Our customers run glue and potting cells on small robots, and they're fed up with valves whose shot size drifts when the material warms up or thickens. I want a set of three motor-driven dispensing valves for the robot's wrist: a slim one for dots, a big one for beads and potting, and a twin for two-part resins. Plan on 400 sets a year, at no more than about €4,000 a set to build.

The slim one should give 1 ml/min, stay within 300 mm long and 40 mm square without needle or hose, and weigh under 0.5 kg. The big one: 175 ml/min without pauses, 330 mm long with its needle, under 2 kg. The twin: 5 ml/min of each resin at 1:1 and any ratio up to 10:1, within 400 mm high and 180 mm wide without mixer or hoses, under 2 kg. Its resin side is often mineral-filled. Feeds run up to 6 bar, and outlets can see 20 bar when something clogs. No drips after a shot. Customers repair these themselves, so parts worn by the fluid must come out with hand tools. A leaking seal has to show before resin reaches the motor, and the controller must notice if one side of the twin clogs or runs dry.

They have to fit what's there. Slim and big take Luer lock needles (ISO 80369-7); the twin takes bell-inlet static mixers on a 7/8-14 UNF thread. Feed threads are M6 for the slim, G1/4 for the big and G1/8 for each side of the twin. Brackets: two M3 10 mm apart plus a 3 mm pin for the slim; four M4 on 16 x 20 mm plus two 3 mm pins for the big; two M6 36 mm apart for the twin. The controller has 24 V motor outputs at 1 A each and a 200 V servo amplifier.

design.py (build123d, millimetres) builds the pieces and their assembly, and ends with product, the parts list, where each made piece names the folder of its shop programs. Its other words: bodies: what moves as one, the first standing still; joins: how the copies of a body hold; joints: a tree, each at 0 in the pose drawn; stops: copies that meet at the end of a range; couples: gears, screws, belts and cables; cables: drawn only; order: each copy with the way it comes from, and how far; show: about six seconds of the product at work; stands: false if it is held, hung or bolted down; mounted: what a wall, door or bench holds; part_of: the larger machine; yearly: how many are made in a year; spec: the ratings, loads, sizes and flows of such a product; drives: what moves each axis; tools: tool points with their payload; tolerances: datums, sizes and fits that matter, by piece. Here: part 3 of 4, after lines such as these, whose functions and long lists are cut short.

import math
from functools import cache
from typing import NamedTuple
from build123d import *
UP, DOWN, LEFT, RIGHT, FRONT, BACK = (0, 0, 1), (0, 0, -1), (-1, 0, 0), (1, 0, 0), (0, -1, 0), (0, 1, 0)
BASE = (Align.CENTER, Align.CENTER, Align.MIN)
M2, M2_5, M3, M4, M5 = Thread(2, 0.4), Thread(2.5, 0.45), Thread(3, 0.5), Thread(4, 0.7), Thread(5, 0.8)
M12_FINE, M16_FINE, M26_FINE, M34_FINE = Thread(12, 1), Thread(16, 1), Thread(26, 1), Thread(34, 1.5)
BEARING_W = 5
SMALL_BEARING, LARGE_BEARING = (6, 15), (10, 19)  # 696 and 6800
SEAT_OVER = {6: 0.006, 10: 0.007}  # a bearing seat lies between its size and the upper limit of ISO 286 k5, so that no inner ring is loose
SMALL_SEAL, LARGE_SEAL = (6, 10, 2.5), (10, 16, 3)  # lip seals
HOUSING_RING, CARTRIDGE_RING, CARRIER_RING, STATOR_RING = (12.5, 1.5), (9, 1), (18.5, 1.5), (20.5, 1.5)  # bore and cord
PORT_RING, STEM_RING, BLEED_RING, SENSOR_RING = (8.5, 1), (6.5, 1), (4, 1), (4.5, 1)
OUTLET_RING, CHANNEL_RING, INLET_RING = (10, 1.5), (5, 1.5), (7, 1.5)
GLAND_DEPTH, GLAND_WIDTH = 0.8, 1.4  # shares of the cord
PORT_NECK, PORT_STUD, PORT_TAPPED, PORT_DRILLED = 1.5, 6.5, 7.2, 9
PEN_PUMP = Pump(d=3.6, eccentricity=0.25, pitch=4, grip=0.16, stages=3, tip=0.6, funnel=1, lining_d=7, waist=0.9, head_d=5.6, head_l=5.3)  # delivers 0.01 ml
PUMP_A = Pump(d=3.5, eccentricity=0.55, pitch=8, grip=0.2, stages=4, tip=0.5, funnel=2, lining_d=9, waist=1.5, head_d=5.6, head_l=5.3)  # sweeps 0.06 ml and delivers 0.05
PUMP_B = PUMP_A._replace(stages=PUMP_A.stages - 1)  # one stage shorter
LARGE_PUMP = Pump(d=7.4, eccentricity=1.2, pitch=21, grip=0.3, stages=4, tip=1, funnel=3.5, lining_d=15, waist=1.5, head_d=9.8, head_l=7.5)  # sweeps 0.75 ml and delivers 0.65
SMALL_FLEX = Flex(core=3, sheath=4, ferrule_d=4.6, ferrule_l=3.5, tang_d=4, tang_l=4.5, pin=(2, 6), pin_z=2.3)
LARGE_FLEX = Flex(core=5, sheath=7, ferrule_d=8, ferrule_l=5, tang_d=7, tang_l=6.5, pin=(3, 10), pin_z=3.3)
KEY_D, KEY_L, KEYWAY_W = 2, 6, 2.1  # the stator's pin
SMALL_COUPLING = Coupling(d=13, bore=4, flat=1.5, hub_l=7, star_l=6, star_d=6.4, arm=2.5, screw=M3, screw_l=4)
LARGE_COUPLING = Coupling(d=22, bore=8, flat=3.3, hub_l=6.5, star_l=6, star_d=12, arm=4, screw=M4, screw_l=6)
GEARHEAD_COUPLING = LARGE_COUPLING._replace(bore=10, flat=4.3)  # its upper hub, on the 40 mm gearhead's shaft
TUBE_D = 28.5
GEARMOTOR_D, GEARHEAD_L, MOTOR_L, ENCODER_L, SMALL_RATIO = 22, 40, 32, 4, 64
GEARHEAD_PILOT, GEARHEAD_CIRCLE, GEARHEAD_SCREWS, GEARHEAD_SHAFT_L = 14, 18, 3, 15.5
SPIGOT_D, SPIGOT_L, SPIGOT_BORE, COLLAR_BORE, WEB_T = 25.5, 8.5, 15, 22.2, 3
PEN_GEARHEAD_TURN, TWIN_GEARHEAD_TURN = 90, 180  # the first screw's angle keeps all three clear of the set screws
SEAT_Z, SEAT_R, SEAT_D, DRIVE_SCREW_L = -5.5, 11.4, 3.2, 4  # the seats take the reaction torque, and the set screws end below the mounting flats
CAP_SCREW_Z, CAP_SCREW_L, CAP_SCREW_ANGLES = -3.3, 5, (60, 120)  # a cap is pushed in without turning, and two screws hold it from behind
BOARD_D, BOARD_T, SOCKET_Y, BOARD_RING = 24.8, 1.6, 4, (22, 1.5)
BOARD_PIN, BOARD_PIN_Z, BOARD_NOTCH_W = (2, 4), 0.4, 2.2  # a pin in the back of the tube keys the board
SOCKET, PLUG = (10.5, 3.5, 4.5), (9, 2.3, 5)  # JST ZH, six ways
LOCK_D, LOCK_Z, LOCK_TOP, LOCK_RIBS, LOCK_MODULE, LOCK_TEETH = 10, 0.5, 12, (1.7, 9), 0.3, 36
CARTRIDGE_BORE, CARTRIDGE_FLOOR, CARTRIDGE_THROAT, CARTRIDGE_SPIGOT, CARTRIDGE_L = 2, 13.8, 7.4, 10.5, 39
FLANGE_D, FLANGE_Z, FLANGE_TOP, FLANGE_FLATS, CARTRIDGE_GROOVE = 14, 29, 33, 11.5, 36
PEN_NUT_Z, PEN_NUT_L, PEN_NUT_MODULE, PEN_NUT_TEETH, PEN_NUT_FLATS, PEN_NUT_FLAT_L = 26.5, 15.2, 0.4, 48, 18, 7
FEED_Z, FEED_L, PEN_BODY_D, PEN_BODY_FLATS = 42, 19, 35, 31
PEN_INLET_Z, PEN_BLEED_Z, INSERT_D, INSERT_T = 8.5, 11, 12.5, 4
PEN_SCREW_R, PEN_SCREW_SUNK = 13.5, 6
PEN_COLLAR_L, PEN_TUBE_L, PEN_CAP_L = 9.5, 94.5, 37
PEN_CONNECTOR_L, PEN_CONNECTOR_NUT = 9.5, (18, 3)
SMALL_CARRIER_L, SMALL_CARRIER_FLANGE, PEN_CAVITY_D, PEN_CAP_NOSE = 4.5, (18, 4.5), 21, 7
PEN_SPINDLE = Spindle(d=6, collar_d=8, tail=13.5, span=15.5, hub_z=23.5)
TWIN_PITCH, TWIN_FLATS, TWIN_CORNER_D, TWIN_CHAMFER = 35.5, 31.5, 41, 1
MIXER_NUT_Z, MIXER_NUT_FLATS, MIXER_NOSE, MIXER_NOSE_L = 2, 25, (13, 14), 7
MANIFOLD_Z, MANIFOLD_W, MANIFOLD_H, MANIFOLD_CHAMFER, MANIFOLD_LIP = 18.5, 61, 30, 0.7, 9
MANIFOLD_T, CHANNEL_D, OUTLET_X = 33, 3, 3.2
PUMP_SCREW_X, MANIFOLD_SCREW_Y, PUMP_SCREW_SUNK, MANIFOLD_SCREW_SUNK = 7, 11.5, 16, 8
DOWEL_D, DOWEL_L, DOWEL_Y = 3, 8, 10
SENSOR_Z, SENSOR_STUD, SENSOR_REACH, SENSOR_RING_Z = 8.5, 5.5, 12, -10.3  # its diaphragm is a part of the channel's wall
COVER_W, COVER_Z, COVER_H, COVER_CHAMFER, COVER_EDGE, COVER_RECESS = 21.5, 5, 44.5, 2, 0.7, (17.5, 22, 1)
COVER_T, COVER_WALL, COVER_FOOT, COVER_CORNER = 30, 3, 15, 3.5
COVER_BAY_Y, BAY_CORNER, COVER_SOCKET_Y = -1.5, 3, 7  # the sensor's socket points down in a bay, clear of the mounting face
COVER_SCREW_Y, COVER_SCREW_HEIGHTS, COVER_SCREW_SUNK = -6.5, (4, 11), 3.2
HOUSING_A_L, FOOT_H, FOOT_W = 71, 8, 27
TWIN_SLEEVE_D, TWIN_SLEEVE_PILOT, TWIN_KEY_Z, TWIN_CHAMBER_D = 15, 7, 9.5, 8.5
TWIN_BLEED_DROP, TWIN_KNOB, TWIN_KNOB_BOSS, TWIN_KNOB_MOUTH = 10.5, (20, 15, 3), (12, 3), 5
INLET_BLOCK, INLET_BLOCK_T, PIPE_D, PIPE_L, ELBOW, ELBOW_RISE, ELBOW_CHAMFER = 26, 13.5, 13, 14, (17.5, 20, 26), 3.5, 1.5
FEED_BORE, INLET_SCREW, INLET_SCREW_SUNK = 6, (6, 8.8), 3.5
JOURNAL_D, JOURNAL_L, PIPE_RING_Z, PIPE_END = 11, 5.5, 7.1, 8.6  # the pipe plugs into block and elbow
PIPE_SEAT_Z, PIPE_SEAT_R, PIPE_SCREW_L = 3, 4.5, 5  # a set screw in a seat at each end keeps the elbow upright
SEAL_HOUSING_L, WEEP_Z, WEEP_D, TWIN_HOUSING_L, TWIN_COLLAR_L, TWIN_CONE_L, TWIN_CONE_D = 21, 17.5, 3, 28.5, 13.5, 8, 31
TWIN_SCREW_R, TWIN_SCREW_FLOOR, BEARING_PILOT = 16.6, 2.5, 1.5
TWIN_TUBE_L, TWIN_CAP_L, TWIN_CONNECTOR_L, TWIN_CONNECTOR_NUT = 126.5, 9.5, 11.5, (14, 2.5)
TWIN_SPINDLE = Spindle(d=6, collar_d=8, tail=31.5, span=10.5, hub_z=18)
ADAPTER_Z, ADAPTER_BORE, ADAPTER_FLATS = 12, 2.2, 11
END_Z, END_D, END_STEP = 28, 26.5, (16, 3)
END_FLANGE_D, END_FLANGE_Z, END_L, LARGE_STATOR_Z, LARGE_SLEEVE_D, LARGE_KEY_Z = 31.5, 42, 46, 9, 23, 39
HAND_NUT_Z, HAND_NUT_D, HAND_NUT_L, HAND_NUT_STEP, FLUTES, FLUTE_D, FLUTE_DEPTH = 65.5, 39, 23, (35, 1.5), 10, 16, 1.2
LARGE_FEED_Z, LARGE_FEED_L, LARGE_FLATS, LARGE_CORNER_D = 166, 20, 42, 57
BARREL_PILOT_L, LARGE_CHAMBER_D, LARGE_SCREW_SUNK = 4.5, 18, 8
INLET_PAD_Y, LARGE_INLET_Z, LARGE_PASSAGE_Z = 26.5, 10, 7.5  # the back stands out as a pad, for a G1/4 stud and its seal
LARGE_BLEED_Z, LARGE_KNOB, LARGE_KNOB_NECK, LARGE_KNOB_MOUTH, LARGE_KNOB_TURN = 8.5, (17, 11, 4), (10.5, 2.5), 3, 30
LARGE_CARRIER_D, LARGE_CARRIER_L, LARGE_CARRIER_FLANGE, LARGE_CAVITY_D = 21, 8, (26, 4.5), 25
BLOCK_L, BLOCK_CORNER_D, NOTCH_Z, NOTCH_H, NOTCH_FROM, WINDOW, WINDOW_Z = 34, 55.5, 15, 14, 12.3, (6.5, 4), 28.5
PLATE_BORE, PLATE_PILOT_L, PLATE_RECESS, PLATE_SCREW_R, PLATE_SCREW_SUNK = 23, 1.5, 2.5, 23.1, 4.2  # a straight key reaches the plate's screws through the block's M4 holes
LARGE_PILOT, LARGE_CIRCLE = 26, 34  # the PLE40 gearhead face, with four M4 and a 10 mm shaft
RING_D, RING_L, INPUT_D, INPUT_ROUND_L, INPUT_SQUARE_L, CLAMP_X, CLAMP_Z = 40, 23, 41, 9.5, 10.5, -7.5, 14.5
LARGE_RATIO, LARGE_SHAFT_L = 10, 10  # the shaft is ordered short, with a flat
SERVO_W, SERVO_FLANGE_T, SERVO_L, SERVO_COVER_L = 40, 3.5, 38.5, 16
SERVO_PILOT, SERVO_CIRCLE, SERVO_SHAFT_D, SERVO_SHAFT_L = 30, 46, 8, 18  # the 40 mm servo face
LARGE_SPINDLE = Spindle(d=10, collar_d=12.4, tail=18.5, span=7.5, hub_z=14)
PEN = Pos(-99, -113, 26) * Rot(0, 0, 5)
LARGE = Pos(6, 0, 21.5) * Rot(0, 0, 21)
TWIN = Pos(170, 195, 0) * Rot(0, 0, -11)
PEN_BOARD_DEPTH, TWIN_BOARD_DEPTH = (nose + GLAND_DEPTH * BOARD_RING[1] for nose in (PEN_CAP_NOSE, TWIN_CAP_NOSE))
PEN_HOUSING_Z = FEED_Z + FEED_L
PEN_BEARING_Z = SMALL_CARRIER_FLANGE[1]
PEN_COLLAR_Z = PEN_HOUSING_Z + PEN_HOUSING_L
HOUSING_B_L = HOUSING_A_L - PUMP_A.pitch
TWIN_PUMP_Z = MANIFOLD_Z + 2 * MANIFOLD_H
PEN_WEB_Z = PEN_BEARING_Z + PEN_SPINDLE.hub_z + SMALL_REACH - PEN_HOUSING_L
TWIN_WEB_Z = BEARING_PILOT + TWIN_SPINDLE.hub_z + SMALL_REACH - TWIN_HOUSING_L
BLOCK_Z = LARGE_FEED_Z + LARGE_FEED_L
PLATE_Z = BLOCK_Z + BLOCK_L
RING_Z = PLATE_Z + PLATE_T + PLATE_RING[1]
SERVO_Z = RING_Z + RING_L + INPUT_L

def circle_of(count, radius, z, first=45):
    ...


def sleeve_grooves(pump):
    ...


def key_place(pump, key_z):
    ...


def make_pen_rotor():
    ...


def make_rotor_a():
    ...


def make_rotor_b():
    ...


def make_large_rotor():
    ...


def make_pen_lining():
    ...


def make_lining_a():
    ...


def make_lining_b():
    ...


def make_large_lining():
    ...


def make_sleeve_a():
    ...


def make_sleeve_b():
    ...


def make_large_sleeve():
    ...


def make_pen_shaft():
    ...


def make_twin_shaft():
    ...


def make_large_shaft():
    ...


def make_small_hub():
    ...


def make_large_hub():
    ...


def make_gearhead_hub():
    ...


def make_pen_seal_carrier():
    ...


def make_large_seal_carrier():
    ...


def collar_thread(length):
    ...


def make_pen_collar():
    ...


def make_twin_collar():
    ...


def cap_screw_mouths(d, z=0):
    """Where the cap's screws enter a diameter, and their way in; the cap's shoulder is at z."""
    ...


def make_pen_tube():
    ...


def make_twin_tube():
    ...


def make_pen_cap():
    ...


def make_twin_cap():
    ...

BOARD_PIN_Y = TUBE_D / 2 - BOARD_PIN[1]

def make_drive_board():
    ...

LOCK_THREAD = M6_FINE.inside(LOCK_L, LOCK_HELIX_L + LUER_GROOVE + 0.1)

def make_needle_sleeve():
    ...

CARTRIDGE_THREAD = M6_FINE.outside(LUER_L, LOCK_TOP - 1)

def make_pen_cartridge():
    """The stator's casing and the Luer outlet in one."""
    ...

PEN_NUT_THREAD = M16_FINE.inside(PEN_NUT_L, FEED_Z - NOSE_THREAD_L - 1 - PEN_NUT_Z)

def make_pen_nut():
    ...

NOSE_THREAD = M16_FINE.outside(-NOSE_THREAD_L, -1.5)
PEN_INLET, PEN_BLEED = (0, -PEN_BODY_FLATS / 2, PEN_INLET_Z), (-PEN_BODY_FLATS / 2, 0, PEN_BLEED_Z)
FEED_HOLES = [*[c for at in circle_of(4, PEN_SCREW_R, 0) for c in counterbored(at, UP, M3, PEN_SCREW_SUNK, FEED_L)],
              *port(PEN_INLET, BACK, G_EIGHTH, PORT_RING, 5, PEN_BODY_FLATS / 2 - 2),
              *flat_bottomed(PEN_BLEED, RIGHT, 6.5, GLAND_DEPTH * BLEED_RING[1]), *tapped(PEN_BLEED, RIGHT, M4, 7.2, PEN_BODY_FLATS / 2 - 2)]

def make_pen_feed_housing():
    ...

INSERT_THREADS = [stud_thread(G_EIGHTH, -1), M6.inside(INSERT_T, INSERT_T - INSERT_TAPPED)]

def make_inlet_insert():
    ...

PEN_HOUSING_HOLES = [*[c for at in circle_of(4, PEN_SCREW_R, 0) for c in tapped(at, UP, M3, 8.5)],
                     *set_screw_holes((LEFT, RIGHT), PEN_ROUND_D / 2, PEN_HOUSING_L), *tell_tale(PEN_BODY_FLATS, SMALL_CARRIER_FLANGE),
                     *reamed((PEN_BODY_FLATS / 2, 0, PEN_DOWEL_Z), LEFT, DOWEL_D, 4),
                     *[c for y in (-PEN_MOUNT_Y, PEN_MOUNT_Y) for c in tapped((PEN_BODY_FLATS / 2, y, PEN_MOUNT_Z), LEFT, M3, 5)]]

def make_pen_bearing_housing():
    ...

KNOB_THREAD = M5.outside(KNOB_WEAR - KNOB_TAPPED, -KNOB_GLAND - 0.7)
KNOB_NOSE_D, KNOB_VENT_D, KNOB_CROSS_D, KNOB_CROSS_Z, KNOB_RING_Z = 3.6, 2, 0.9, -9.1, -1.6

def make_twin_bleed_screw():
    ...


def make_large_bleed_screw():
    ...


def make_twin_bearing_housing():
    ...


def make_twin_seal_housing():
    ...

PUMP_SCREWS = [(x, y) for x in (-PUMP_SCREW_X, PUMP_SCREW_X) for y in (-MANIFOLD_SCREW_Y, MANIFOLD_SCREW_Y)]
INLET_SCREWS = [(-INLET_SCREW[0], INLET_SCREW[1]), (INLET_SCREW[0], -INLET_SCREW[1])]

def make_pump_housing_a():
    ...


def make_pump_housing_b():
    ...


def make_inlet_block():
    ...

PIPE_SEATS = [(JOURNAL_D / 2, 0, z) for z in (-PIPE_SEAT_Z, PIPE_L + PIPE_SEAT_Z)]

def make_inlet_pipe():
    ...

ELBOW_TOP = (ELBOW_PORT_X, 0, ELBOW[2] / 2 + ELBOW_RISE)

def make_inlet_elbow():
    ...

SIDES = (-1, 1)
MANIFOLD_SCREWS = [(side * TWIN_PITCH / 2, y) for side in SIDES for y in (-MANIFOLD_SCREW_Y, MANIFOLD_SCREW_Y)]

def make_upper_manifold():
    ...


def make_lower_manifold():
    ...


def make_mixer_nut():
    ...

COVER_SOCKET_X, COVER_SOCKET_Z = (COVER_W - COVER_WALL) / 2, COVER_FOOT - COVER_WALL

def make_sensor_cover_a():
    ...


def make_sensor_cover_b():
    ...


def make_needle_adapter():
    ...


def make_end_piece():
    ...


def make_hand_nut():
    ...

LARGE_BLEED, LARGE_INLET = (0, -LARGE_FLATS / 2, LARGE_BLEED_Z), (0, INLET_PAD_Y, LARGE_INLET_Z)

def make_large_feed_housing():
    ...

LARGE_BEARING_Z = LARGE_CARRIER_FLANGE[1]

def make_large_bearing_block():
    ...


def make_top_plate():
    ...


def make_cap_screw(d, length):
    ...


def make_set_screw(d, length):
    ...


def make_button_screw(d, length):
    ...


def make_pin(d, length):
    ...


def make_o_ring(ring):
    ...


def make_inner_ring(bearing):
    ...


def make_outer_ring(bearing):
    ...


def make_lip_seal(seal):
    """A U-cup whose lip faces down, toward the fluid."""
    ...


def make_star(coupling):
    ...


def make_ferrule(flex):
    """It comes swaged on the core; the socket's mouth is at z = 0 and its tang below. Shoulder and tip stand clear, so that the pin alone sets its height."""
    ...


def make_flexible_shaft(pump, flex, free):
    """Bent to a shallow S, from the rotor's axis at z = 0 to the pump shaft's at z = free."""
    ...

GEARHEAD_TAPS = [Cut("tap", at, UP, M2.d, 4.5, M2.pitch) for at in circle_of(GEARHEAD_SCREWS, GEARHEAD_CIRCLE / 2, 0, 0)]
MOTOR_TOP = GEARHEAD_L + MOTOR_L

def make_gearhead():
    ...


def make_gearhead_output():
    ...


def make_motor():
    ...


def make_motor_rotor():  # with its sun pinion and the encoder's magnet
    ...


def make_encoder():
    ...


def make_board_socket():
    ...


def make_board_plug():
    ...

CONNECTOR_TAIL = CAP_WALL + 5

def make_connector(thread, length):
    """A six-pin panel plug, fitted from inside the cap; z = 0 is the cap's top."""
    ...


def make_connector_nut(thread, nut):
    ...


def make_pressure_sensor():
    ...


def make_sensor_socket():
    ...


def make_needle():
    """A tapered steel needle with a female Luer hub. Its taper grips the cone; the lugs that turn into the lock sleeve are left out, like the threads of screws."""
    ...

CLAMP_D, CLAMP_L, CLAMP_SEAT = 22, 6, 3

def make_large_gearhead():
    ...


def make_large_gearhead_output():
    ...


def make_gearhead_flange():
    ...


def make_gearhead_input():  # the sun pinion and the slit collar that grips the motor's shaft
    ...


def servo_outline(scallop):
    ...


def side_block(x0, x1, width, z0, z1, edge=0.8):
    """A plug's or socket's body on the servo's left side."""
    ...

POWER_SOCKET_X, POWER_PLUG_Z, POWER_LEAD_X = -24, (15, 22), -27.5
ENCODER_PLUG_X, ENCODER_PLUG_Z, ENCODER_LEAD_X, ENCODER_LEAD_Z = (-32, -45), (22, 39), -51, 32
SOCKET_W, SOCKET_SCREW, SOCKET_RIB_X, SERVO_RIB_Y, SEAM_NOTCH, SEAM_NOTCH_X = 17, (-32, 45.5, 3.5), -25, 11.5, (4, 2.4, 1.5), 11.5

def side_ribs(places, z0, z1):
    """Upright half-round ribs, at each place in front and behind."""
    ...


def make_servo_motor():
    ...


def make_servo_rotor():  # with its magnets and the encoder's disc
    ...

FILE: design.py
def make_servo_encoder():
    top = SERVO_L + SERVO_COVER_L
    with BuildPart() as piece:
        with Locations((0, 0, SERVO_L)):
            Box(SERVO_W, SERVO_W, SERVO_COVER_L, align=BASE)
        chamfer(piece.faces().sort_by(Axis.Z)[-1].edges(), 2)
        extrude(Pos(0, 0, SERVO_L) * servo_outline(5), SERVO_COVER_L, mode=Mode.INTERSECT)
        add(side_block(-31, 6, 18, top - 3, top + 1.5))
        add(side_block(1 - SERVO_W / 2, -36, SOCKET_W, ENCODER_PLUG_Z[1], top))  # the encoder's socket
        side_ribs([(SOCKET_RIB_X, SOCKET_W / 2), (-SERVO_W / 2, SERVO_RIB_Y)], SERVO_L + 1.5, top - 2)
        with BuildSketch(Plane.XZ):  # the heads of its two screws
            with Locations(SOCKET_SCREW[:2]):
                Circle(SOCKET_SCREW[2] / 2)
        extrude(amount=SOCKET_W / 2 + 1, both=True)
        with Locations([(x * SEAM_NOTCH_X, y * SERVO_W / 2, SERVO_L) for x in SIDES for y in SIDES]):  # notches in the cover's seam
            Box(*SEAM_NOTCH, align=BASE, mode=Mode.SUBTRACT)
        add(side_block(-34, -40, 8, ENCODER_PLUG_Z[1] + 1, top - 6))  # its latch
        with Locations((-6, 0, top)):
            Cylinder(1, 4, align=BASE)
        with Locations((0, 0, SERVO_L)):
            Cylinder(13, SERVO_COVER_L - 4, align=BASE, mode=Mode.SUBTRACT)
        with Locations((sum(ENCODER_PLUG_X) / 2 + 5, 0, ENCODER_PLUG_Z[1])):
            Box(2, 8, 5, align=BASE, mode=Mode.SUBTRACT)
    return piece.part


def make_encoder_plug():
    (x0, x1), (z0, z1) = ENCODER_PLUG_X, ENCODER_PLUG_Z
    with BuildPart() as piece:
        add(side_block(x0 + 1, x1, 15, z0, z1, 1.5))
        with Locations(((x0 + x1) / 2 + 5, 0, z1 - 2)):
            Box(2, 8, 7, align=BASE)
        with BuildSketch(Plane.YZ.offset(ENCODER_LEAD_X)):  # the strain relief
            with Locations((0, ENCODER_LEAD_Z)):
                Circle(2.8)
        extrude(amount=x1 - ENCODER_LEAD_X + 1)
    return piece.part


def make_power_plug():
    z0, z1 = POWER_PLUG_Z
    with BuildPart() as piece:
        add(side_block(POWER_SOCKET_X, ENCODER_PLUG_X[0] + 1.5, SOCKET_W, z1 - 2, SERVO_L - 2))
        side_ribs([(POWER_LEAD_X, SOCKET_W / 2)], z1 + 4, SERVO_L - 3)
        add(side_block(-SERVO_W / 2 - 0.5, ENCODER_PLUG_X[0] - 4, 14, z0 + 2, z1 - 0.3, 1.2))
        with Locations((POWER_LEAD_X, 0, z0 - 1)):  # the strain relief
            Cylinder(3.4, 4, align=BASE)
    return piece.part


# ---- Places

def lift(z):
    return Pos(0, 0, z)


def facing(at, way):
    """The place whose z axis points along way."""
    return Plane(at, z_dir=way).location


FLIP, HALF_TURN = Rot(0, 180, 0), Rot(0, 0, 180)
TWIN_PUMPS = [TWIN * Pos(side * TWIN_PITCH / 2, 0, TWIN_PUMP_Z) for side in SIDES]
TWIN_TOPS = [place * lift(length) for place, length in zip(TWIN_PUMPS, (HOUSING_A_L, HOUSING_B_L))]
TWIN_HOUSINGS = [place * lift(SEAL_HOUSING_L) for place in TWIN_TOPS]
PEN_FEED, PEN_HOUSING = PEN * lift(FEED_Z), PEN * lift(PEN_HOUSING_Z)
LARGE_FEED, LARGE_BLOCK, LARGE_RING, LARGE_INPUT, SERVO = (LARGE * lift(z) for z in (LARGE_FEED_Z, BLOCK_Z, RING_Z, RING_Z + RING_L, SERVO_Z))
LOWER_MANIFOLD, UPPER_MANIFOLD = TWIN * lift(MANIFOLD_Z), TWIN * lift(MANIFOLD_Z + MANIFOLD_H)

# The four pumps are, in this order: pen, twin A, twin B, large. The first three have the 22 mm drive.
PUMPS = (PEN_PUMP, PUMP_A, PUMP_B, LARGE_PUMP)
FLEXES = (SMALL_FLEX, SMALL_FLEX, SMALL_FLEX, LARGE_FLEX)
SPINDLES = (PEN_SPINDLE, TWIN_SPINDLE, TWIN_SPINDLE, LARGE_SPINDLE)
STATORS = [PEN * lift(CARTRIDGE_FLOOR), *(place * lift(-TWIN_SLEEVE_PILOT) for place in TWIN_PUMPS), LARGE * lift(END_Z + LARGE_STATOR_Z)]
ROTORS = [place * Pos(pump.eccentricity, 0, pump.tip) for place, pump in zip(STATORS, PUMPS)]
BENDS = [place * lift(pump.tip + pump.rotor_l + flex.ferrule_l) for place, pump, flex in zip(STATORS, PUMPS, FLEXES)]
SHAFTS = [PEN_HOUSING * lift(PEN_BEARING_Z), *(place * lift(BEARING_PILOT) for place in TWIN_HOUSINGS), LARGE_BLOCK * lift(LARGE_BEARING_Z) * HALF_TURN]
FREE_LENGTHS = [shaft_place.position.Z - spindle.tail - flex.ferrule_l - bend.position.Z for shaft_place, spindle, flex, bend in zip(SHAFTS, SPINDLES, FLEXES, BENDS)]
SEAL_SEATS = [PEN_HOUSING, *TWIN_TOPS]
COLLARS = [PEN * lift(PEN_COLLAR_Z), *(place * lift(TWIN_HOUSING_L) for place in TWIN_HOUSINGS)]
GEARMOTORS = [place * lift(z) for place, z in zip(COLLARS, (PEN_WEB_Z, TWIN_WEB_Z, TWIN_WEB_Z))]
GEARHEADS = [place * Rot(0, 0, turn) for place, turn in zip(GEARMOTORS, (PEN_GEARHEAD_TURN, TWIN_GEARHEAD_TURN, TWIN_GEARHEAD_TURN))]
TUBES = [place * lift(z) for place, z in zip(COLLARS, (PEN_COLLAR_L, TWIN_COLLAR_L, TWIN_COLLAR_L))]
CAPS = [place * lift(z) for place, z in zip(TUBES, (PEN_TUBE_L, TWIN_TUBE_L, TWIN_TUBE_L))]
CONNECTORS = [place * lift(z) for place, z in zip(CAPS, (PEN_CAP_L, TWIN_CAP_L, TWIN_CAP_L))]
BOARDS = [place * lift(-depth - BOARD_T) for place, depth in zip(CAPS, (PEN_BOARD_DEPTH, TWIN_BOARD_DEPTH, TWIN_BOARD_DEPTH))]
SOCKETS = [board * place for board in BOARDS for place in (Pos(0, -SOCKET_Y, 0) * FLIP, Pos(0, SOCKET_Y, BOARD_T))]
INLETS = [place * Rot(0, 0, 90 - 90 * side) * Pos(TWIN_FLATS / 2, 0, -INLET_BLOCK / 2) for place, side in zip(TWIN_TOPS, SIDES)]
PIPES = [place * Pos(INLET_BLOCK_T, 0, 0) * Rot(0, 90, 0) for place in INLETS]
ELBOWS = [place * Pos(INLET_BLOCK_T + PIPE_L, 0, 0) for place in INLETS]

COVERS = [LOWER_MANIFOLD * Pos(side * MANIFOLD_W / 2, 0, COVER_Z) for side in SIDES]
SENSORS = [UPPER_MANIFOLD * facing((side * MANIFOLD_W / 2, 0, SENSOR_Z), (side, 0, 0)) for side in SIDES]
PEN_VENT = PEN_FEED * facing(PEN_BLEED, LEFT)
KNOBS = [*(place * Pos(0, -TWIN_FLATS / 2, -TWIN_BLEED_DROP) * Rot(90, 0, 0) for place in TWIN_TOPS), LARGE_FEED * Pos(LARGE_BLEED) * Rot(90, 0, 90 + LARGE_KNOB_TURN)]


def hubs_of(k, coupling):
    low = SHAFTS[k] * lift(SPINDLES[k].hub_z)
    return [low, low * lift(2 * coupling.hub_l + coupling.star_l) * FLIP]


def hub_screw(coupling):
    return facing((0, -coupling.flat - coupling.screw_l, coupling.hub_l / 2), FRONT)


def bearings_of(k):
    return [SHAFTS[k], SHAFTS[k] * lift(SPINDLES[k].span)]


def ferrules_of(k):
    length = FLEXES[k].ferrule_l
    return [BENDS[k] * Pos(PUMPS[k].eccentricity, 0, -length), BENDS[k] * lift(FREE_LENGTHS[k] + length) * FLIP]


def joint_pins_of(k):
    flex = FLEXES[k]
    return [place * facing((0, -flex.pin[1] / 2, -flex.pin_z), BACK) for place in ferrules_of(k)]


def squeezed(ring):
    """How far a face seal's middle lies under its gland's mouth."""
    return GLAND_DEPTH * ring[1] / 2


SMALL_HUBS, LARGE_HUBS = [place for k in range(3) for place in hubs_of(k, SMALL_COUPLING)], hubs_of(3, LARGE_COUPLING)
SMALL_BEARINGS = [place for k in range(3) for place in bearings_of(k)]

if __name__ == "__main__":
    small_hub, twin_shaft, needle_sleeve = make_small_hub(), make_twin_shaft(), make_needle_sleeve()
    twin_collar, twin_tube, twin_cap = make_twin_collar(), make_twin_tube(), make_twin_cap()
    twin_housing, seal_housing, twin_knob = make_twin_bearing_housing(), make_twin_seal_housing(), make_twin_bleed_screw()
    inlet_block, inlet_pipe, inlet_elbow = make_inlet_block(), make_inlet_pipe(), make_inlet_elbow()
    assembly = Compound(children=[
        *[place * lift(LOCK_Z) * needle_sleeve for place in (PEN, LARGE * lift(ADAPTER_Z))],  # Needle sleeve
        PEN * make_pen_cartridge(),  # Pen cartridge-1
        STATORS[0] * make_pen_lining(),  # Pen lining-1
        ROTORS[0] * make_pen_rotor(),  # Pen rotor-1
        PEN * lift(PEN_NUT_Z) * make_pen_nut(),  # Pen nut-1
        PEN_FEED * make_pen_feed_housing(),  # Pen feed housing-1
        PEN_FEED * facing(PEN_INLET, FRONT) * make_inlet_insert(),  # Inlet insert-1
        PEN_VENT * make_button_screw(4, 6),  # Pen bleed screw-1
        PEN_FEED * facing(PEN_BLEED, RIGHT) * lift(squeezed(BLEED_RING)) * make_o_ring(BLEED_RING),  # Bleed O-ring-1
        PEN * lift(CARTRIDGE_GROOVE) * make_o_ring(CARTRIDGE_RING),  # Cartridge O-ring-1
        *[PEN_FEED * facing(at, DOWN) * make_cap_screw(3, 20) for at in circle_of(4, PEN_SCREW_R, PEN_SCREW_SUNK)],  # Pen housing screw
        PEN_HOUSING * make_pen_seal_carrier(),  # Pen seal carrier-1
        PEN_HOUSING * make_pen_bearing_housing(),  # Pen bearing housing-1
        SHAFTS[0] * make_pen_shaft(),  # Pen shaft-1
        BENDS[0] * make_flexible_shaft(PEN_PUMP, SMALL_FLEX, FREE_LENGTHS[0]),  # Pen flexible shaft-1
        *[place * make_ferrule(SMALL_FLEX) for place in ferrules_of(0)],  # Pen ferrule
        COLLARS[0] * make_pen_collar(),  # Pen collar-1
        *[COLLARS[0] * facing((side * (SEAT_R + DRIVE_SCREW_L), 0, SEAT_Z), (side, 0, 0)) * make_set_screw(3, DRIVE_SCREW_L) for side in SIDES],  # Pen drive screw
        TUBES[0] * make_pen_tube(),  # Pen tube-1
        CAPS[0] * make_pen_cap(),  # Pen cap-1
        CONNECTORS[0] * make_connector(M16_FINE, PEN_CONNECTOR_L),  # Pen connector-1
        CONNECTORS[0] * Rot(0, 0, 20) * make_connector_nut(M16_FINE, PEN_CONNECTOR_NUT),  # Pen connector nut-1

        *[place * make_gearhead() for place in GEARHEADS],  # Gearhead
        *[place * make_gearhead_output() for place in GEARMOTORS],  # Gearhead output
        *[place * make_motor() for place in GEARMOTORS],  # Motor
        *[place * make_motor_rotor() for place in GEARMOTORS],  # Motor rotor
        *[place * make_encoder() for place in GEARMOTORS],  # Encoder
        *[place * lift(-WEB_T) * facing(tap.at, DOWN) * make_cap_screw(2, 6) for place in GEARHEADS for tap in GEARHEAD_TAPS],  # Gearhead screw
        *[place * make_drive_board() for place in BOARDS],  # Drive board
        *[place * lift(BOARD_T + squeezed(BOARD_RING)) * make_o_ring(BOARD_RING) for place in BOARDS],  # Board O-ring
        *[place * facing((0, BOARD_PIN_Y, BOARD_PIN_Z), BACK) * make_pin(*BOARD_PIN) for place in BOARDS],  # Board pin
        *[place * make_board_socket() for place in SOCKETS],  # Board socket
        *[place * make_board_plug() for place in SOCKETS],  # Board plug
        *[place * facing(at, -Vector(along)) * make_button_screw(M2_5.d, CAP_SCREW_L) for place in CAPS for at, along in cap_screw_mouths(TUBE_D)],  # Cap screw
        *[place * make_pin(*SMALL_FLEX.pin) for k in range(3) for place in joint_pins_of(k)],  # Small joint pin
        *[place * small_hub for place in SMALL_HUBS],  # Small hub
        *[place * hub_screw(SMALL_COUPLING) * make_set_screw(3, SMALL_COUPLING.screw_l) for place in SMALL_HUBS],  # Small hub screw
        *[place * lift(SMALL_COUPLING.hub_l) * make_star(SMALL_COUPLING) for place in SMALL_HUBS[::2]],  # Small star
        *[place * make_inner_ring(SMALL_BEARING) for place in SMALL_BEARINGS],  # Small inner ring
        *[place * make_outer_ring(SMALL_BEARING) for place in SMALL_BEARINGS],  # Small outer ring
        *[place * lift(k * SMALL_SEAL[2] - SMALL_CARRIER_L) * make_lip_seal(SMALL_SEAL) for place in SEAL_SEATS for k in (1, 0)],  # Small lip seal
        *[place * lift(-SMALL_CARRIER_L / 2) * make_o_ring(HOUSING_RING) for place in SEAL_SEATS],  # Housing O-ring

        TWIN * lift(MIXER_NUT_Z) * make_mixer_nut(),  # Mixer nut-1
        LOWER_MANIFOLD * make_lower_manifold(),  # Lower manifold-1
        UPPER_MANIFOLD * make_upper_manifold(),  # Upper manifold-1
        *[LOWER_MANIFOLD * facing((x, y, MANIFOLD_SCREW_SUNK), DOWN) * make_cap_screw(4, 30) for x, y in MANIFOLD_SCREWS],  # Manifold screw
        *[UPPER_MANIFOLD * Pos(0, side * DOWEL_Y, -DOWEL_L / 2) * make_pin(DOWEL_D, DOWEL_L) for side in SIDES],  # Manifold dowel
        *[place * lift(squeezed(CHANNEL_RING) - MANIFOLD_H) * make_o_ring(CHANNEL_RING) for place in TWIN_PUMPS],  # Channel O-ring
        *[place * lift(-squeezed(OUTLET_RING)) * make_o_ring(OUTLET_RING) for place in STATORS[1:3]],  # Outlet O-ring
        *[place * facing((x, y, PUMP_SCREW_SUNK - MANIFOLD_H), DOWN) * make_cap_screw(3, 20) for place in TWIN_PUMPS for x, y in PUMP_SCREWS],  # Pump screw
        COVERS[0] * make_sensor_cover_a(),  # Sensor cover A-1
        COVERS[1] * make_sensor_cover_b(),  # Sensor cover B-1
        *[place * facing((side * (COVER_W - COVER_SCREW_SUNK), COVER_SCREW_Y, z), (side, 0, 0)) * make_cap_screw(3, 25) for place, side in zip(COVERS, SIDES) for z in COVER_SCREW_HEIGHTS],  # Cover screw
        *[place * make_pressure_sensor() for place in SENSORS],  # Pressure sensor
        *[place * lift(SENSOR_RING_Z) * make_o_ring(SENSOR_RING) for place in SENSORS],  # Sensor O-ring
        *[place * facing((side * COVER_SOCKET_X, COVER_SOCKET_Y, COVER_SOCKET_Z), DOWN) * make_sensor_socket() for place, side in zip(COVERS, SIDES)],  # Sensor socket
        TWIN_PUMPS[0] * make_pump_housing_a(),  # Pump housing A-1
        TWIN_PUMPS[1] * make_pump_housing_b(),  # Pump housing B-1
        STATORS[1] * make_sleeve_a(),  # Sleeve A-1
        STATORS[2] * make_sleeve_b(),  # Sleeve B-1
        STATORS[1] * make_lining_a(),  # Lining A-1
        STATORS[2] * make_lining_b(),  # Lining B-1
        ROTORS[1] * make_rotor_a(),  # Rotor A-1
        ROTORS[2] * make_rotor_b(),  # Rotor B-1
        *[STATORS[k] * lift(sleeve_grooves(PUMPS[k])[0]) * make_o_ring(HOUSING_RING) for k in (1, 2)],  # Sleeve O-ring
        *[STATORS[k] * key_place(PUMPS[k], z) * make_pin(KEY_D, KEY_L) for k, z in ((1, TWIN_KEY_Z), (2, TWIN_KEY_Z), (3, LARGE_KEY_Z))],  # Stator pin
        *[BENDS[k] * make_flexible_shaft(PUMP_A, SMALL_FLEX, FREE_LENGTHS[1]) for k in (1, 2)],  # Twin flexible shaft
        *[place * make_ferrule(SMALL_FLEX) for k in (1, 2) for place in ferrules_of(k)],  # Twin ferrule
        *[place * twin_shaft for place in SHAFTS[1:3]],  # Twin shaft
        *[place * twin_knob for place in KNOBS[:2]],  # Twin bleed screw
        *[place * lift(KNOB_RING_Z) * make_o_ring(STEM_RING) for place in KNOBS],  # Stem O-ring
        *[place * inlet_block for place in INLETS],  # Inlet block
        *[place * facing((squeezed(INLET_RING), 0, 0), RIGHT) * make_o_ring(INLET_RING) for place in INLETS],  # Inlet O-ring
        *[place * facing((INLET_BLOCK_T - INLET_SCREW_SUNK, y, z), RIGHT) * make_cap_screw(3, 16) for place in INLETS for y, z in INLET_SCREWS],  # Inlet screw
        *[place * inlet_pipe for place in PIPES],  # Inlet pipe
        *[place * inlet_elbow for place in ELBOWS],  # Inlet elbow
        *[place * facing((PIPE_SEAT_R + PIPE_SCREW_L, 0, z), RIGHT) * make_set_screw(3, PIPE_SCREW_L) for place in PIPES for *_, z in PIPE_SEATS],  # Pipe screw
        PEN_FEED * facing(PEN_INLET, BACK) * lift(PORT_NECK / 2) * make_o_ring(PORT_RING),  # Port O-ring-1
        *[place * lift(z) * make_o_ring(PORT_RING) for place in PIPES for z in (-PIPE_RING_Z, PIPE_L + PIPE_RING_Z)],  # Port O-ring
        *[place * seal_housing for place in TWIN_TOPS],  # Twin seal housing
        *[place * twin_housing for place in TWIN_HOUSINGS],  # Twin bearing housing
        *[place * Pos(at) * make_cap_screw(3, 30) for place in TWIN_HOUSINGS for at in circle_of(4, TWIN_SCREW_R, TWIN_SCREW_FLOOR)],  # Twin housing screw
        *[place * twin_collar for place in COLLARS[1:]],  # Twin collar
        *[place * facing((0, side * (SEAT_R + DRIVE_SCREW_L), SEAT_Z), (0, side, 0)) * make_set_screw(3, DRIVE_SCREW_L) for place in COLLARS[1:] for side in SIDES],  # Twin drive screw
        *[place * twin_tube for place in TUBES[1:]],  # Twin tube
        *[place * twin_cap for place in CAPS[1:]],  # Twin cap
        *[place * make_connector(M12_FINE, TWIN_CONNECTOR_L) for place in CONNECTORS[1:]],  # Twin connector
        *[place * make_connector_nut(M12_FINE, TWIN_CONNECTOR_NUT) for place in CONNECTORS[1:]],  # Twin connector nut

        LARGE * make_needle(),  # Needle-1
        LARGE * lift(ADAPTER_Z) * make_needle_adapter(),  # Needle adapter-1
        LARGE * lift(END_Z + PORT_NECK / 2) * make_o_ring(STEM_RING),  # Stud O-ring-1
        LARGE * lift(END_Z) * make_end_piece(),  # End piece-1
        LARGE * lift(HAND_NUT_Z) * make_hand_nut(),  # Hand nut-1
        STATORS[3] * make_large_sleeve(),  # Large sleeve-1
        STATORS[3] * make_large_lining(),  # Large lining-1
        *[STATORS[3] * lift(z) * make_o_ring(STATOR_RING) for z in sleeve_grooves(LARGE_PUMP)],  # Stator O-ring
        ROTORS[3] * make_large_rotor(),  # Large rotor-1
        BENDS[3] * make_flexible_shaft(LARGE_PUMP, LARGE_FLEX, FREE_LENGTHS[3]),  # Large flexible shaft-1
        *[place * make_ferrule(LARGE_FLEX) for place in ferrules_of(3)],  # Large ferrule
        *[place * make_pin(*LARGE_FLEX.pin) for place in joint_pins_of(3)],  # Large joint pin
        LARGE_FEED * make_large_feed_housing(),  # Large feed housing-1
        KNOBS[2] * make_large_bleed_screw(),  # Large bleed screw-1
        *[LARGE_FEED * facing(at, DOWN) * make_cap_screw(4, 20) for at in circle_of(4, SERVO_CIRCLE / 2, LARGE_SCREW_SUNK)],  # Large housing screw
        LARGE_BLOCK * make_large_seal_carrier(),  # Large seal carrier-1
        LARGE_BLOCK * lift(-LARGE_CARRIER_L / 2) * make_o_ring(CARRIER_RING),  # Carrier O-ring-1
        *[LARGE_BLOCK * lift(k * LARGE_SEAL[2] - LARGE_CARRIER_L) * make_lip_seal(LARGE_SEAL) for k in (1, 0)],  # Large lip seal
        LARGE_BLOCK * make_large_bearing_block(),  # Large bearing block-1
        SHAFTS[3] * make_large_shaft(),  # Large shaft-1
        *[place * make_inner_ring(LARGE_BEARING) for place in bearings_of(3)],  # Large inner ring
        *[place * make_outer_ring(LARGE_BEARING) for place in bearings_of(3)],  # Large outer ring
        LARGE_HUBS[0] * make_large_hub(),  # Large hub-1
        LARGE_HUBS[1] * make_gearhead_hub(),  # Gearhead hub-1
        *[place * hub_screw(coupling) * make_set_screw(4, coupling.screw_l) for place, coupling in zip(LARGE_HUBS, (LARGE_COUPLING, GEARHEAD_COUPLING))],  # Large hub screw
        LARGE_HUBS[0] * lift(LARGE_COUPLING.hub_l) * make_star(LARGE_COUPLING),  # Large star-1
        LARGE * lift(PLATE_Z) * make_top_plate(),  # Top plate-1
        *[LARGE_BLOCK * facing(at, DOWN) * make_cap_screw(3, 10) for at in circle_of(4, PLATE_SCREW_R, NOTCH_Z + NOTCH_H)],  # Plate screw
        *[LARGE * facing(at, DOWN) * make_cap_screw(4, 8) for at in circle_of(4, LARGE_CIRCLE / 2, PLATE_Z + PLATE_SCREW_SUNK)],  # Large gearhead screw
        LARGE_RING * make_large_gearhead(),  # Large gearhead-1
        LARGE_RING * HALF_TURN * make_large_gearhead_output(),  # Large gearhead output-1
        LARGE_INPUT * make_gearhead_flange(),  # Gearhead flange-1
        LARGE_INPUT * make_gearhead_input(),  # Gearhead input-1
        LARGE_INPUT * facing((CLAMP_X, -CLAMP_SEAT, CLAMP_Z), FRONT) * make_cap_screw(3, 10),  # Clamp screw-1
        SERVO * make_servo_motor(),  # Servo motor-1
        SERVO * make_servo_rotor(),  # Servo rotor-1
        SERVO * make_servo_encoder(),  # Servo encoder-1
        *[SERVO * Pos(at) * make_cap_screw(4, 10) for at in circle_of(4, SERVO_CIRCLE / 2, SERVO_FLANGE_T)],  # Servo screw
        SERVO * make_power_plug(),  # Power plug-1
        SERVO * make_encoder_plug(),  # Encoder plug-1
    ])


# ---- The product

ALUMINIUM, STAINLESS, FREE_STAINLESS = "aluminium 6061-T6", "stainless steel 316", "stainless steel 303"
ROTOR_STEEL = "alloy steel 42CrMo4"  # quenched and tempered bar, hard chromed
BLACK, SLATE, BLUE, ROYAL_BLUE = (f"{colour} anodised" for colour in ("#17181a", "#272c33", "#1784c4", "#2f62c8"))
SILVER = "aluminium"
GEARMOTOR = "planetary gearmotor 22 mm: DC servo motor 24 V 10 mNm, gearbox 64:1, encoder 512 lines"
SERVO_MOTOR = "AC servo motor 40 mm, 200 V 100 W, 0.32 Nm at 3000 rpm, with encoder and plugs"
SERVO_GEARBOX = "planetary gearbox 40 mm, 10:1, PLE40 face, with a short flatted shaft"
NAMES = ("pen", "twin A", "twin B", "large")


def listed(*threads):
    return [{"male": t.male, "d": t.d, "pitch": t.pitch, "from": [0, 0, t.start], "to": [0, 0, t.end]} for t in threads]


def taps(cuts):
    return [{"male": False, "d": c.d, "pitch": c.pitch, "from": list(c.at), "to": list(Vector(c.at) + Vector(c.along) * c.depth)} for c in cuts if c.kind == "tap"]


def made(name, material, finish, threads=()):
    return {name: {"folder": name.lower().replace(" ", "_"), "material": material, "finish": finish, **({"threads": threads} if threads else {})}}


def bought(names, what, **more):
    return {name: {"bought": what, **more} for name in names.split(", ")}


def o_rings(names, ring):
    return bought(names, f"ORING {ring[0]:g}x{ring[1]:g}", material="rubber FKM", finish="black rubber")


def screws(names, size, finish="stainless steel"):
    return bought(names, size, material="stainless steel 304", finish=finish)


def flexible_shaft(size, k):
    flex = FLEXES[k]
    what = f"flexible shaft {flex.core:g} x {FREE_LENGTHS[k] + 2 * (flex.ferrule_l + flex.tang_l):.1f} mm, wound stainless core in an FKM sheath, with swaged, cross-drilled ferrules, for {5 if k == 3 else 0.7} N m at peak"
    return {**bought(f"{size} flexible shaft", what, material="stainless steel 304", finish="black rubber"), **bought(f"{size} ferrule", what, material=STAINLESS, finish="stainless steel")}


def copies(name, k=0, each=1):
    """The names of the k-th set of copies of a piece."""
    return [f"{name}-{k * each + n + 1}" for n in range(each)]


def point(place, at=(0, 0, 0)):
    return [round(v, 3) for v in (place * Pos(at)).position]


def way(place, direction):
    return [round(v, 5) for v in (place * Pos(direction)).position - place.position]


def put(names, direction=None, travel=0, place=Location()):
    step = {"put": [names] if isinstance(names, str) else names}
    return {**step, "from": way(place, direction), "travel": travel} if direction else step


def group(name, steps, direction, travel, place=Location()):
    return [{"group": name, "steps": steps}, put("@" + name, direction, travel, place)]


def parts_of(k):
    """The copies of the k-th pump's drive train, by their part in it."""
    kind, size, n, m = ("Pen", "Twin", "Twin", "Large")[k], "Large" if k == 3 else "Small", (0, 0, 1, 0)[k], k % 3
    return {"shaft": copies(f"{kind} shaft", n)[0], "flex": copies(f"{kind} flexible shaft", n)[0], "ferrules": copies(f"{kind} ferrule", n, 2),
            "rotor": ("Pen rotor-1", "Rotor A-1", "Rotor B-1", "Large rotor-1")[k], "lining": ("Pen lining-1", "Lining A-1", "Lining B-1", "Large lining-1")[k],
            "sleeve": ("Pen cartridge-1", "Sleeve A-1", "Sleeve B-1", "Large sleeve-1")[k],
            "housing": ("Pen bearing housing-1", "Twin bearing housing-1", "Twin bearing housing-2", "Large bearing block-1")[k],
            "carrier": ("Pen seal carrier-1", "Twin seal housing-1", "Twin seal housing-2", "Large seal carrier-1")[k],
            "carrier ring": "Carrier O-ring-1" if k == 3 else f"Housing O-ring-{k + 1}", "seals": copies(f"{size} lip seal", m, 2),
            "inner": copies(f"{size} inner ring", m, 2), "outer": copies(f"{size} outer ring", m, 2), "pins": copies(f"{size} joint pin", m, 2),
            "hubs": ["Large hub-1", "Gearhead hub-1"] if k == 3 else copies("Small hub", m, 2), "hub screws": copies(f"{size} hub screw", m, 2), "star": copies(f"{size} star", m)[0],
            "output": "Large gearhead output-1" if k == 3 else f"Gearhead output-{k + 1}", "motor": "Servo motor-1" if k == 3 else f"Motor-{k + 1}",
            "spinning": ["Servo rotor-1", "Gearhead input-1", "Clamp screw-1"] if k == 3 else [f"Motor rotor-{k + 1}"]}


TRAINS = [parts_of(k) for k in range(4)]
BLEEDS = [("twin A bleed", "Twin bleed screw-1", "Stem O-ring-1", "Pump housing A-1"), ("twin B bleed", "Twin bleed screw-2", "Stem O-ring-2", "Pump housing B-1"),
          ("large bleed", "Large bleed screw-1", "Stem O-ring-3", "Large feed housing-1"), ("pen bleed", "Pen bleed screw-1", "Bleed O-ring-1", "Pen feed housing-1")]


def bodies():
    found = {"frame": []}
    for name, p in zip(NAMES, TRAINS):
        found[f"{name} shaft"] = [p["shaft"], p["output"], p["star"], p["ferrules"][1], p["pins"][1], *p["inner"], *p["hubs"], *p["hub screws"]]
        found[f"{name} flexible shaft"] = [p["flex"]]
        found[f"{name} rotor"] = [p["rotor"], p["ferrules"][0], p["pins"][0]]
        found[f"{name} motor rotor"] = p["spinning"]
    return {**found, **{f"{name} screw": [screw, ring] for name, screw, ring, _ in BLEEDS}}


def joins():
    found = [["Servo rotor-1", "Gearhead input-1", "clamp"], ["Needle-1", "Needle adapter-1", "press"], *[[dowel, "Upper manifold-1", "press"] for dowel in copies("Manifold dowel", 0, 2)]]
    for k, p in enumerate(TRAINS):
        found += [[p["pins"][0], p["rotor"], "press"], [p["pins"][1], p["shaft"], "press"], [p["lining"], p["sleeve"], "overmould"]]  # the bore is grit-blasted and primed with a bonding agent for FKM
        found += [[ring, p["shaft"], "press"] for ring in p["inner"]]
        found += [[seal, p["carrier"], "press"] for seal in p["seals"]]
        found += [[f"Stator pin-{k}", p["sleeve"], "press"]] if k else []
    found += [[f"Board pin-{n}", tube, "press"] for n, tube in enumerate(("Pen tube-1", "Twin tube-1", "Twin tube-2"), 1)]
    for n in range(len(SOCKETS)):
        found += [[f"Board socket-{n + 1}", f"Drive board-{n // 2 + 1}", "solder"], [f"Board plug-{n + 1}", f"Board socket-{n + 1}", "press"]]  # the plug's friction lock
    return found


def joints():
    """The bend of each flexible shaft circles backward, once a turn, and carries the rotor's axis round the stator's; the rotor turns with the pump shaft."""
    found = []
    for k, (name, p) in enumerate(zip(NAMES, TRAINS)):
        lower, upper = (point(place * lift(FLEXES[k].ferrule_l / 2)) for place in ferrules_of(k))
        hinge = {"type": "hinge", "axis": list(UP)}
        found += [{"name": name, **hinge, "on": "frame", "moves": f"{name} shaft", "at": point(SHAFTS[k], (0, 0, BEARING_W))},
                  {"name": f"{name} orbit", **hinge, "on": f"{name} shaft", "moves": f"{name} flexible shaft", "at": upper, "flexes": p["flex"]},
                  {"name": f"{name} roll", **hinge, "on": f"{name} flexible shaft", "moves": f"{name} rotor", "at": lower, "flexes": p["flex"]},
                  {"name": f"{name} motor", **hinge, "on": "frame", "moves": f"{name} motor rotor", "at": point(SERVO if k == 3 else GEARMOTORS[k] * lift(GEARHEAD_L))}]
    for (name, _, ring, housing), place in zip(BLEEDS, (*KNOBS, PEN_VENT)):
        found.append({"name": name, "type": "screw", "on": "frame", "moves": f"{name} screw", "at": point(place), "axis": way(place, UP),
                      "pitch": (M4 if place is PEN_VENT else KNOB_THREAD).pitch, "range": [0, 9 * 360], "comes_out": True, "holds_by": [ring, housing]})
    return found


def couples():
    found = []  # rotor and lining mesh like gears of one and two teeth, but with the rubber's grip in place of backlash
    for k, (name, p) in enumerate(zip(NAMES, TRAINS)):
        found += [{"follows": f"{name} orbit", "drive": name, "ratio": -2, "between": [p["rotor"], p["lining"]]},
                  {"follows": f"{name} roll", "drive": name, "ratio": 2, "between": [p["rotor"], p["lining"]]},
                  {"follows": f"{name} motor", "drive": name, "ratio": LARGE_RATIO if k == 3 else SMALL_RATIO, "between": [p["spinning"][k // 3], p["output"]], "unit": True}]
    return found


def ground_seats(spindle):
    return {"features": [{"at": [spindle.d / 2, 0, z + BEARING_W / 2], "size": [0, SEAT_OVER[spindle.d]]} for z in (0, spindle.span)]}


def bearing_unit(k):
    """Shaft, bearings, lower hub, seals and rotor go into the bearing housing."""
    p, name = TRAINS[k], NAMES[k]
    return [put(p["housing"], UP, 60),
            *group(f"{name} spindle", [put(p["shaft"]), put([p["inner"][0], p["outer"][0]], DOWN, 40), put([p["inner"][1], p["outer"][1]], UP, 25)], DOWN, 45),
            put(p["hubs"][0], UP, 35), put(p["hub screws"][0], FRONT, 22, SHAFTS[k]),
            *group(f"{name} seals", [put(p["carrier"]), put(p["seals"][0], DOWN, 10), put(p["seals"][1], DOWN, 10), put(p["carrier ring"], DOWN, 8)], DOWN, 40),
            *group(f"{name} rotor set", [put(p["rotor"]), put([p["flex"], *p["ferrules"]], UP, 10), put(p["pins"][0], FRONT, 12, SHAFTS[k])], DOWN, 10),
            put(p["pins"][1], FRONT, 12, SHAFTS[k])]


def stator(k, rings):
    p, travel = TRAINS[k], max(50, PUMPS[k].lining_l + 5)
    pin = [put(f"Stator pin-{k}", BACK, 8, STATORS[k])] if k else []
    return group(f"{NAMES[k]} stator", [put(p["sleeve"]), *pin, put(p["lining"], UP, travel - 5), *[put(ring, direction, 8) for ring, direction in rings]], DOWN, travel)

def small_drive(k):
    p, n, kind, m = TRAINS[k], k + 1, "Twin" if k else "Pen", max(k, 1)
    sockets, plugs, set_screws = copies("Board socket", k, 2), copies("Board plug", k, 2), copies(f"{kind} drive screw", m - 1, 2)
    board = [put(f"Drive board-{n}"), put(sockets[0], DOWN, 6), put(sockets[1], UP, 6), put(plugs[0], DOWN, 6), put(plugs[1], UP, 6)]
    cap = [put(f"{kind} cap-{m}"), put(f"{kind} connector-{m}", DOWN, 60), put(f"{kind} connector nut-{m}", UP, 14)]
    cap_screws = [put(screw, -Vector(along), 7, CAPS[k]) for screw, (_, along) in zip(copies("Cap screw", k, 2), cap_screw_mouths(TUBE_D))]
    steps = [put([f"Gearhead-{n}", p["output"], p["motor"], *p["spinning"], f"Encoder-{n}"]), put(p["hubs"][1], DOWN, 10), put(p["hub screws"][1], FRONT, 10, SHAFTS[k]),
             put(f"{kind} collar-{m}", DOWN, 45), put(copies("Gearhead screw", k, GEARHEAD_SCREWS), DOWN, 35),
             *group(f"{NAMES[k]} tube", [put(f"{kind} tube-{m}"), put(f"Board pin-{n}", BACK, 6, TUBES[k])], UP, 95),
             *group(f"{NAMES[k]} board", board, UP, 30), put(f"Board O-ring-{n}", UP, 25), *group(f"{NAMES[k]} cap", cap, UP, 25), *cap_screws]
    return [put(p["star"], UP, 30), *group(f"{NAMES[k]} drive", steps, UP, 30),
            *[put(screw, direction, 8, COLLARS[k]) for screw, direction in zip(set_screws, (FRONT, BACK) if k else (LEFT, RIGHT))]]


def with_ring(name, piece, rings, direction, travel, place):
    """A fitting takes its O-rings before it is screwed in."""
    return group(name, [put(piece), *[put(ring, ring_way, 10, place) for ring, ring_way in rings]], direction, travel, place)


def pen_order():
    return [*bearing_unit(0), put("Pen feed housing-1", DOWN, 50), put(copies("Pen housing screw", 0, 4), DOWN, 30),
            *with_ring("pen inlet", "Inlet insert-1", [("Port O-ring-1", BACK)], FRONT, 10, PEN), *with_ring("pen bleed", "Pen bleed screw-1", [("Bleed O-ring-1", RIGHT)], LEFT, 10, PEN),
            *stator(0, [("Cartridge O-ring-1", UP)]), put("Pen nut-1", DOWN, 45), put("Needle sleeve-1", DOWN, 14), *small_drive(0)]


def twin_order():
    steps = [put("Upper manifold-1", UP, 40), put(copies("Manifold dowel", 0, 2), DOWN, 8), put(copies("Outlet O-ring", 0, 2), UP, 12)]
    for n, letter in enumerate("AB"):
        k, inlet = n + 1, INLETS[n]
        pump = [*bearing_unit(k), put(f"Pump housing {letter}-1", DOWN, 80), put(copies("Twin housing screw", n, 4), UP, 60), *stator(k, [(f"Sleeve O-ring-{k}", UP)]),
                *with_ring(f"bleed screw {letter}", f"Twin bleed screw-{k}", [(f"Stem O-ring-{k}", BACK)], FRONT, 12, TWIN),
                *with_ring(f"inlet block {letter}", f"Inlet block-{k}", [(f"Inlet O-ring-{k}", LEFT)], RIGHT, 10, inlet), put(copies("Inlet screw", n, 2), RIGHT, 22, inlet),
                *with_ring(f"inlet pipe {letter}", f"Inlet pipe-{k}", [(f"Port O-ring-{2 * k}", LEFT), (f"Port O-ring-{2 * k + 1}", RIGHT)], RIGHT, 10, inlet), put(f"Inlet elbow-{k}", RIGHT, 10, inlet),
                put(copies("Pipe screw", n, 2), DOWN, 10)]
        steps += [*group(f"pump {letter}", pump, UP, 20), put(copies("Pump screw", n, 4), DOWN, 40)]
    steps += [put(copies("Channel O-ring", 0, 2), DOWN, 5), put("Lower manifold-1", DOWN, 10),
              put(copies("Manifold screw", 0, 4), DOWN, 42), put("Mixer nut-1", DOWN, 20)]
    for n, letter in enumerate("AB"):
        k, inlet = n + 1, INLETS[n]
        steps += [*with_ring(f"sensor {letter}", f"Pressure sensor-{k}", [(f"Sensor O-ring-{k}", LEFT)], RIGHT, 14, inlet),
                  *group(f"cover {letter}", [put(f"Sensor cover {letter}-1"), put(f"Sensor socket-{k}", DOWN, 18)], RIGHT, 20, inlet),
                  put(copies("Cover screw", n, 2), RIGHT, 30, inlet), *small_drive(k)]
    return steps


def large_order():
    p = TRAINS[3]
    gearing = [put(["Large gearhead-1", p["output"], "Gearhead flange-1", "Gearhead input-1"]), put("Clamp screw-1", FRONT, 28, LARGE), put(p["hubs"][1], DOWN, 10), put(p["hub screws"][1], BACK, 12, LARGE),
               put("Top plate-1", DOWN, 22), put(copies("Large gearhead screw", 0, 4), DOWN, 16)]
    plate_screws = [{"put": [screw], "path": [[0, 0, -10.3], way(LARGE, (0, math.copysign(12, at[1]), 0))]} for screw, at in zip(copies("Plate screw", 0, 4), circle_of(4, 1, 0))]
    servo_screws = [{"put": [screw], "path": [[0, 0, 10.3], way(LARGE, outward)]} for screw, outward in zip(copies("Servo screw", 0, 4), circle_of(4, 12, 0))]
    return [*bearing_unit(3), put(p["star"], UP, 18), *group("large gearing", gearing, UP, 20), *plate_screws,
            put("Large feed housing-1", DOWN, 152), put(copies("Large housing screw", 0, 4), DOWN, 32),
            *with_ring("large bleed screw", "Large bleed screw-1", [("Stem O-ring-3", BACK)], FRONT, 12, LARGE),
            *stator(3, [("Stator O-ring-1", DOWN), ("Stator O-ring-2", UP)]), put("End piece-1", DOWN, 40), put("Hand nut-1", DOWN, 65),
            *with_ring("needle adapter", "Needle adapter-1", [("Stud O-ring-1", UP)], DOWN, 10, LARGE), put("Needle sleeve-2", DOWN, 14), put("Needle-1", DOWN, 10),
            put(["Servo motor-1", "Servo rotor-1", "Servo encoder-1", "Power plug-1", "Encoder plug-1"], UP, 25), *servo_screws]


def cable(d, finish, *stations):
    return {"d": d, "finish": finish, "through": [["frame", point(place, at), way(place, direction)] for place, at, direction in stations]}


def service_loop(motor, radius, hand):
    """Three quarters of a turn over the encoder, so that the plug reaches the board before that goes into the tube."""
    corners = zip(circle_of(4, radius, MOTOR_TOP + ENCODER_L, -90), (0, 2, 2.5, 3.5), (0.4, 0, 0, 0.2))
    return [(motor, (hand * x, y, z + rise), (-hand * y / radius, x / radius, slope)) for (x, y, z), rise, slope in corners]


def connector_lead(board, connector, x, radius):
    """A full turn of slack under the cap, which lets that be held clear of the tube while the lead is plugged in."""
    low, high = BOARD_T + 1 + PLUG[2], connector.position.Z - board.position.Z - CONNECTOR_TAIL
    first = math.degrees(math.atan2(SOCKET_Y, x))
    heights = [(low + high) / 2 + rise for rise in (-1.5, 0, 1.5)]
    turn = [(board, (px, py, z), (-py / radius, px / radius, 0.1)) for (px, py, _), z in zip(circle_of(4, radius, 0, first + 90), heights)]
    return [(board, (x, SOCKET_Y, low), UP), *turn, (board, (x, 2, high), UP)]


def cables():
    found, plug_top = [], 1 + PLUG[2]
    for motor, board, connector in zip(GEARMOTORS, BOARDS, CONNECTORS):
        for x, radius, finish in ((-2.5, 9.5, "red plastic"), (1.5, 7.5, "grey plastic")):  # the motor's pair, and the encoder's four wires
            found += [cable(1.6, finish, *service_loop(motor, radius, math.copysign(1, -x)), (board, (x, -SOCKET_Y, -plug_top), UP)),
                      cable(1.6, finish, *connector_lead(board, connector, x, radius - 1.2))]
    for cover, side in zip(COVERS, SIDES):
        x, sensor_z, tail_z = side * COVER_SOCKET_X, MANIFOLD_H + SENSOR_Z - COVER_Z, COVER_FOOT + 1
        found.append(cable(1.6, "grey plastic", (cover, (x, -4, sensor_z - 4), (0, -1, -1)), (cover, (x, -5.5, tail_z + 10), DOWN), (cover, (x, -0.5, tail_z + 5), BACK),
                           (cover, (x, COVER_SOCKET_Y - 5, tail_z + 5), BACK), (cover, (x, COVER_SOCKET_Y, tail_z), DOWN)))
    return found + [cable(4.2, "black rubber", (SERVO, (ENCODER_LEAD_X, 0, ENCODER_LEAD_Z), LEFT), (SERVO, (-75, 0, ENCODER_LEAD_Z - 3), (-1, 0, -0.1))),
                    cable(5, "black rubber", (SERVO, (POWER_LEAD_X, 0, POWER_PLUG_Z[0] - 1), (-0.3, 0, -1)), (SERVO, (-59, 0, -8), LEFT))]


FEED_BAR, OUTLET_BAR = 6, 20


def flows():
    """Each pump's way in, as far as its stator, and its way out; between the two the rotor carries sealed cavities. Then the bleeds."""
    inlets = [point(PEN_FEED, (0, 1 - PEN_BODY_FLATS / 2 - INSERT_T, PEN_INLET_Z)), *(point(place, (ELBOW_TOP[0], 0, ELBOW_TOP[2] - 1)) for place in ELBOWS),
              point(LARGE_FEED, (0, INLET_PAD_Y - 1, LARGE_INLET_Z))]
    outlets = [point(PEN, (0, 0, 1)), *(point(TWIN, (side * OUTLET_X, 0, 1)) for side in SIDES), point(LARGE, (0, 0, 1))]
    found = []
    for inlet, outlet, place, pump in zip(inlets, outlets, STATORS, PUMPS):
        above, below = (-pump.lining_d / 3, 0, pump.lining_l + 1), (0, 0, -0.7)
        found += [{"of": "adhesive", "bar": FEED_BAR, "in": inlet, "out": point(place, above)}, {"of": "adhesive", "bar": OUTLET_BAR, "in": point(place, below), "out": outlet, "bore": 1}]
    return found + [{"of": "air", "bar": FEED_BAR, "in": inlet, "out": point(knob, (0, 0, 5)), "open": {name: 360}, "shut": {name: 0}} for inlet, knob, (name, *_) in zip(inlets[1:], KNOBS, BLEEDS)]


product = {
    "name": "Servo progressive cavity dispensing valves: pen, large and twin",
    "yearly": 400,
    "stands": False,
    "part_of": "dispensing robot",
    "mounted": ["Pen bearing housing-1", "Large bearing block-1", "Upper manifold-1"],
    "pieces": {
        **made("Needle sleeve", ALUMINIUM, BLUE, listed(LOCK_THREAD)),
        **made("Pen cartridge", STAINLESS, "stainless steel", listed(CARTRIDGE_THREAD)),
        **made("Pen nut", FREE_STAINLESS, "stainless steel", listed(PEN_NUT_THREAD)),
        **made("Pen feed housing", ALUMINIUM, BLACK, listed(NOSE_THREAD) + taps(FEED_HOLES)),
        **made("Inlet insert", STAINLESS, "stainless steel", listed(*INSERT_THREADS)),
        **made("Pen seal carrier", STAINLESS, "stainless steel"),
        **made("Pen bearing housing", ALUMINIUM, BLUE, taps(PEN_HOUSING_HOLES)),
        **made("Pen collar", ALUMINIUM, BLACK, listed(collar_thread(PEN_COLLAR_L))),
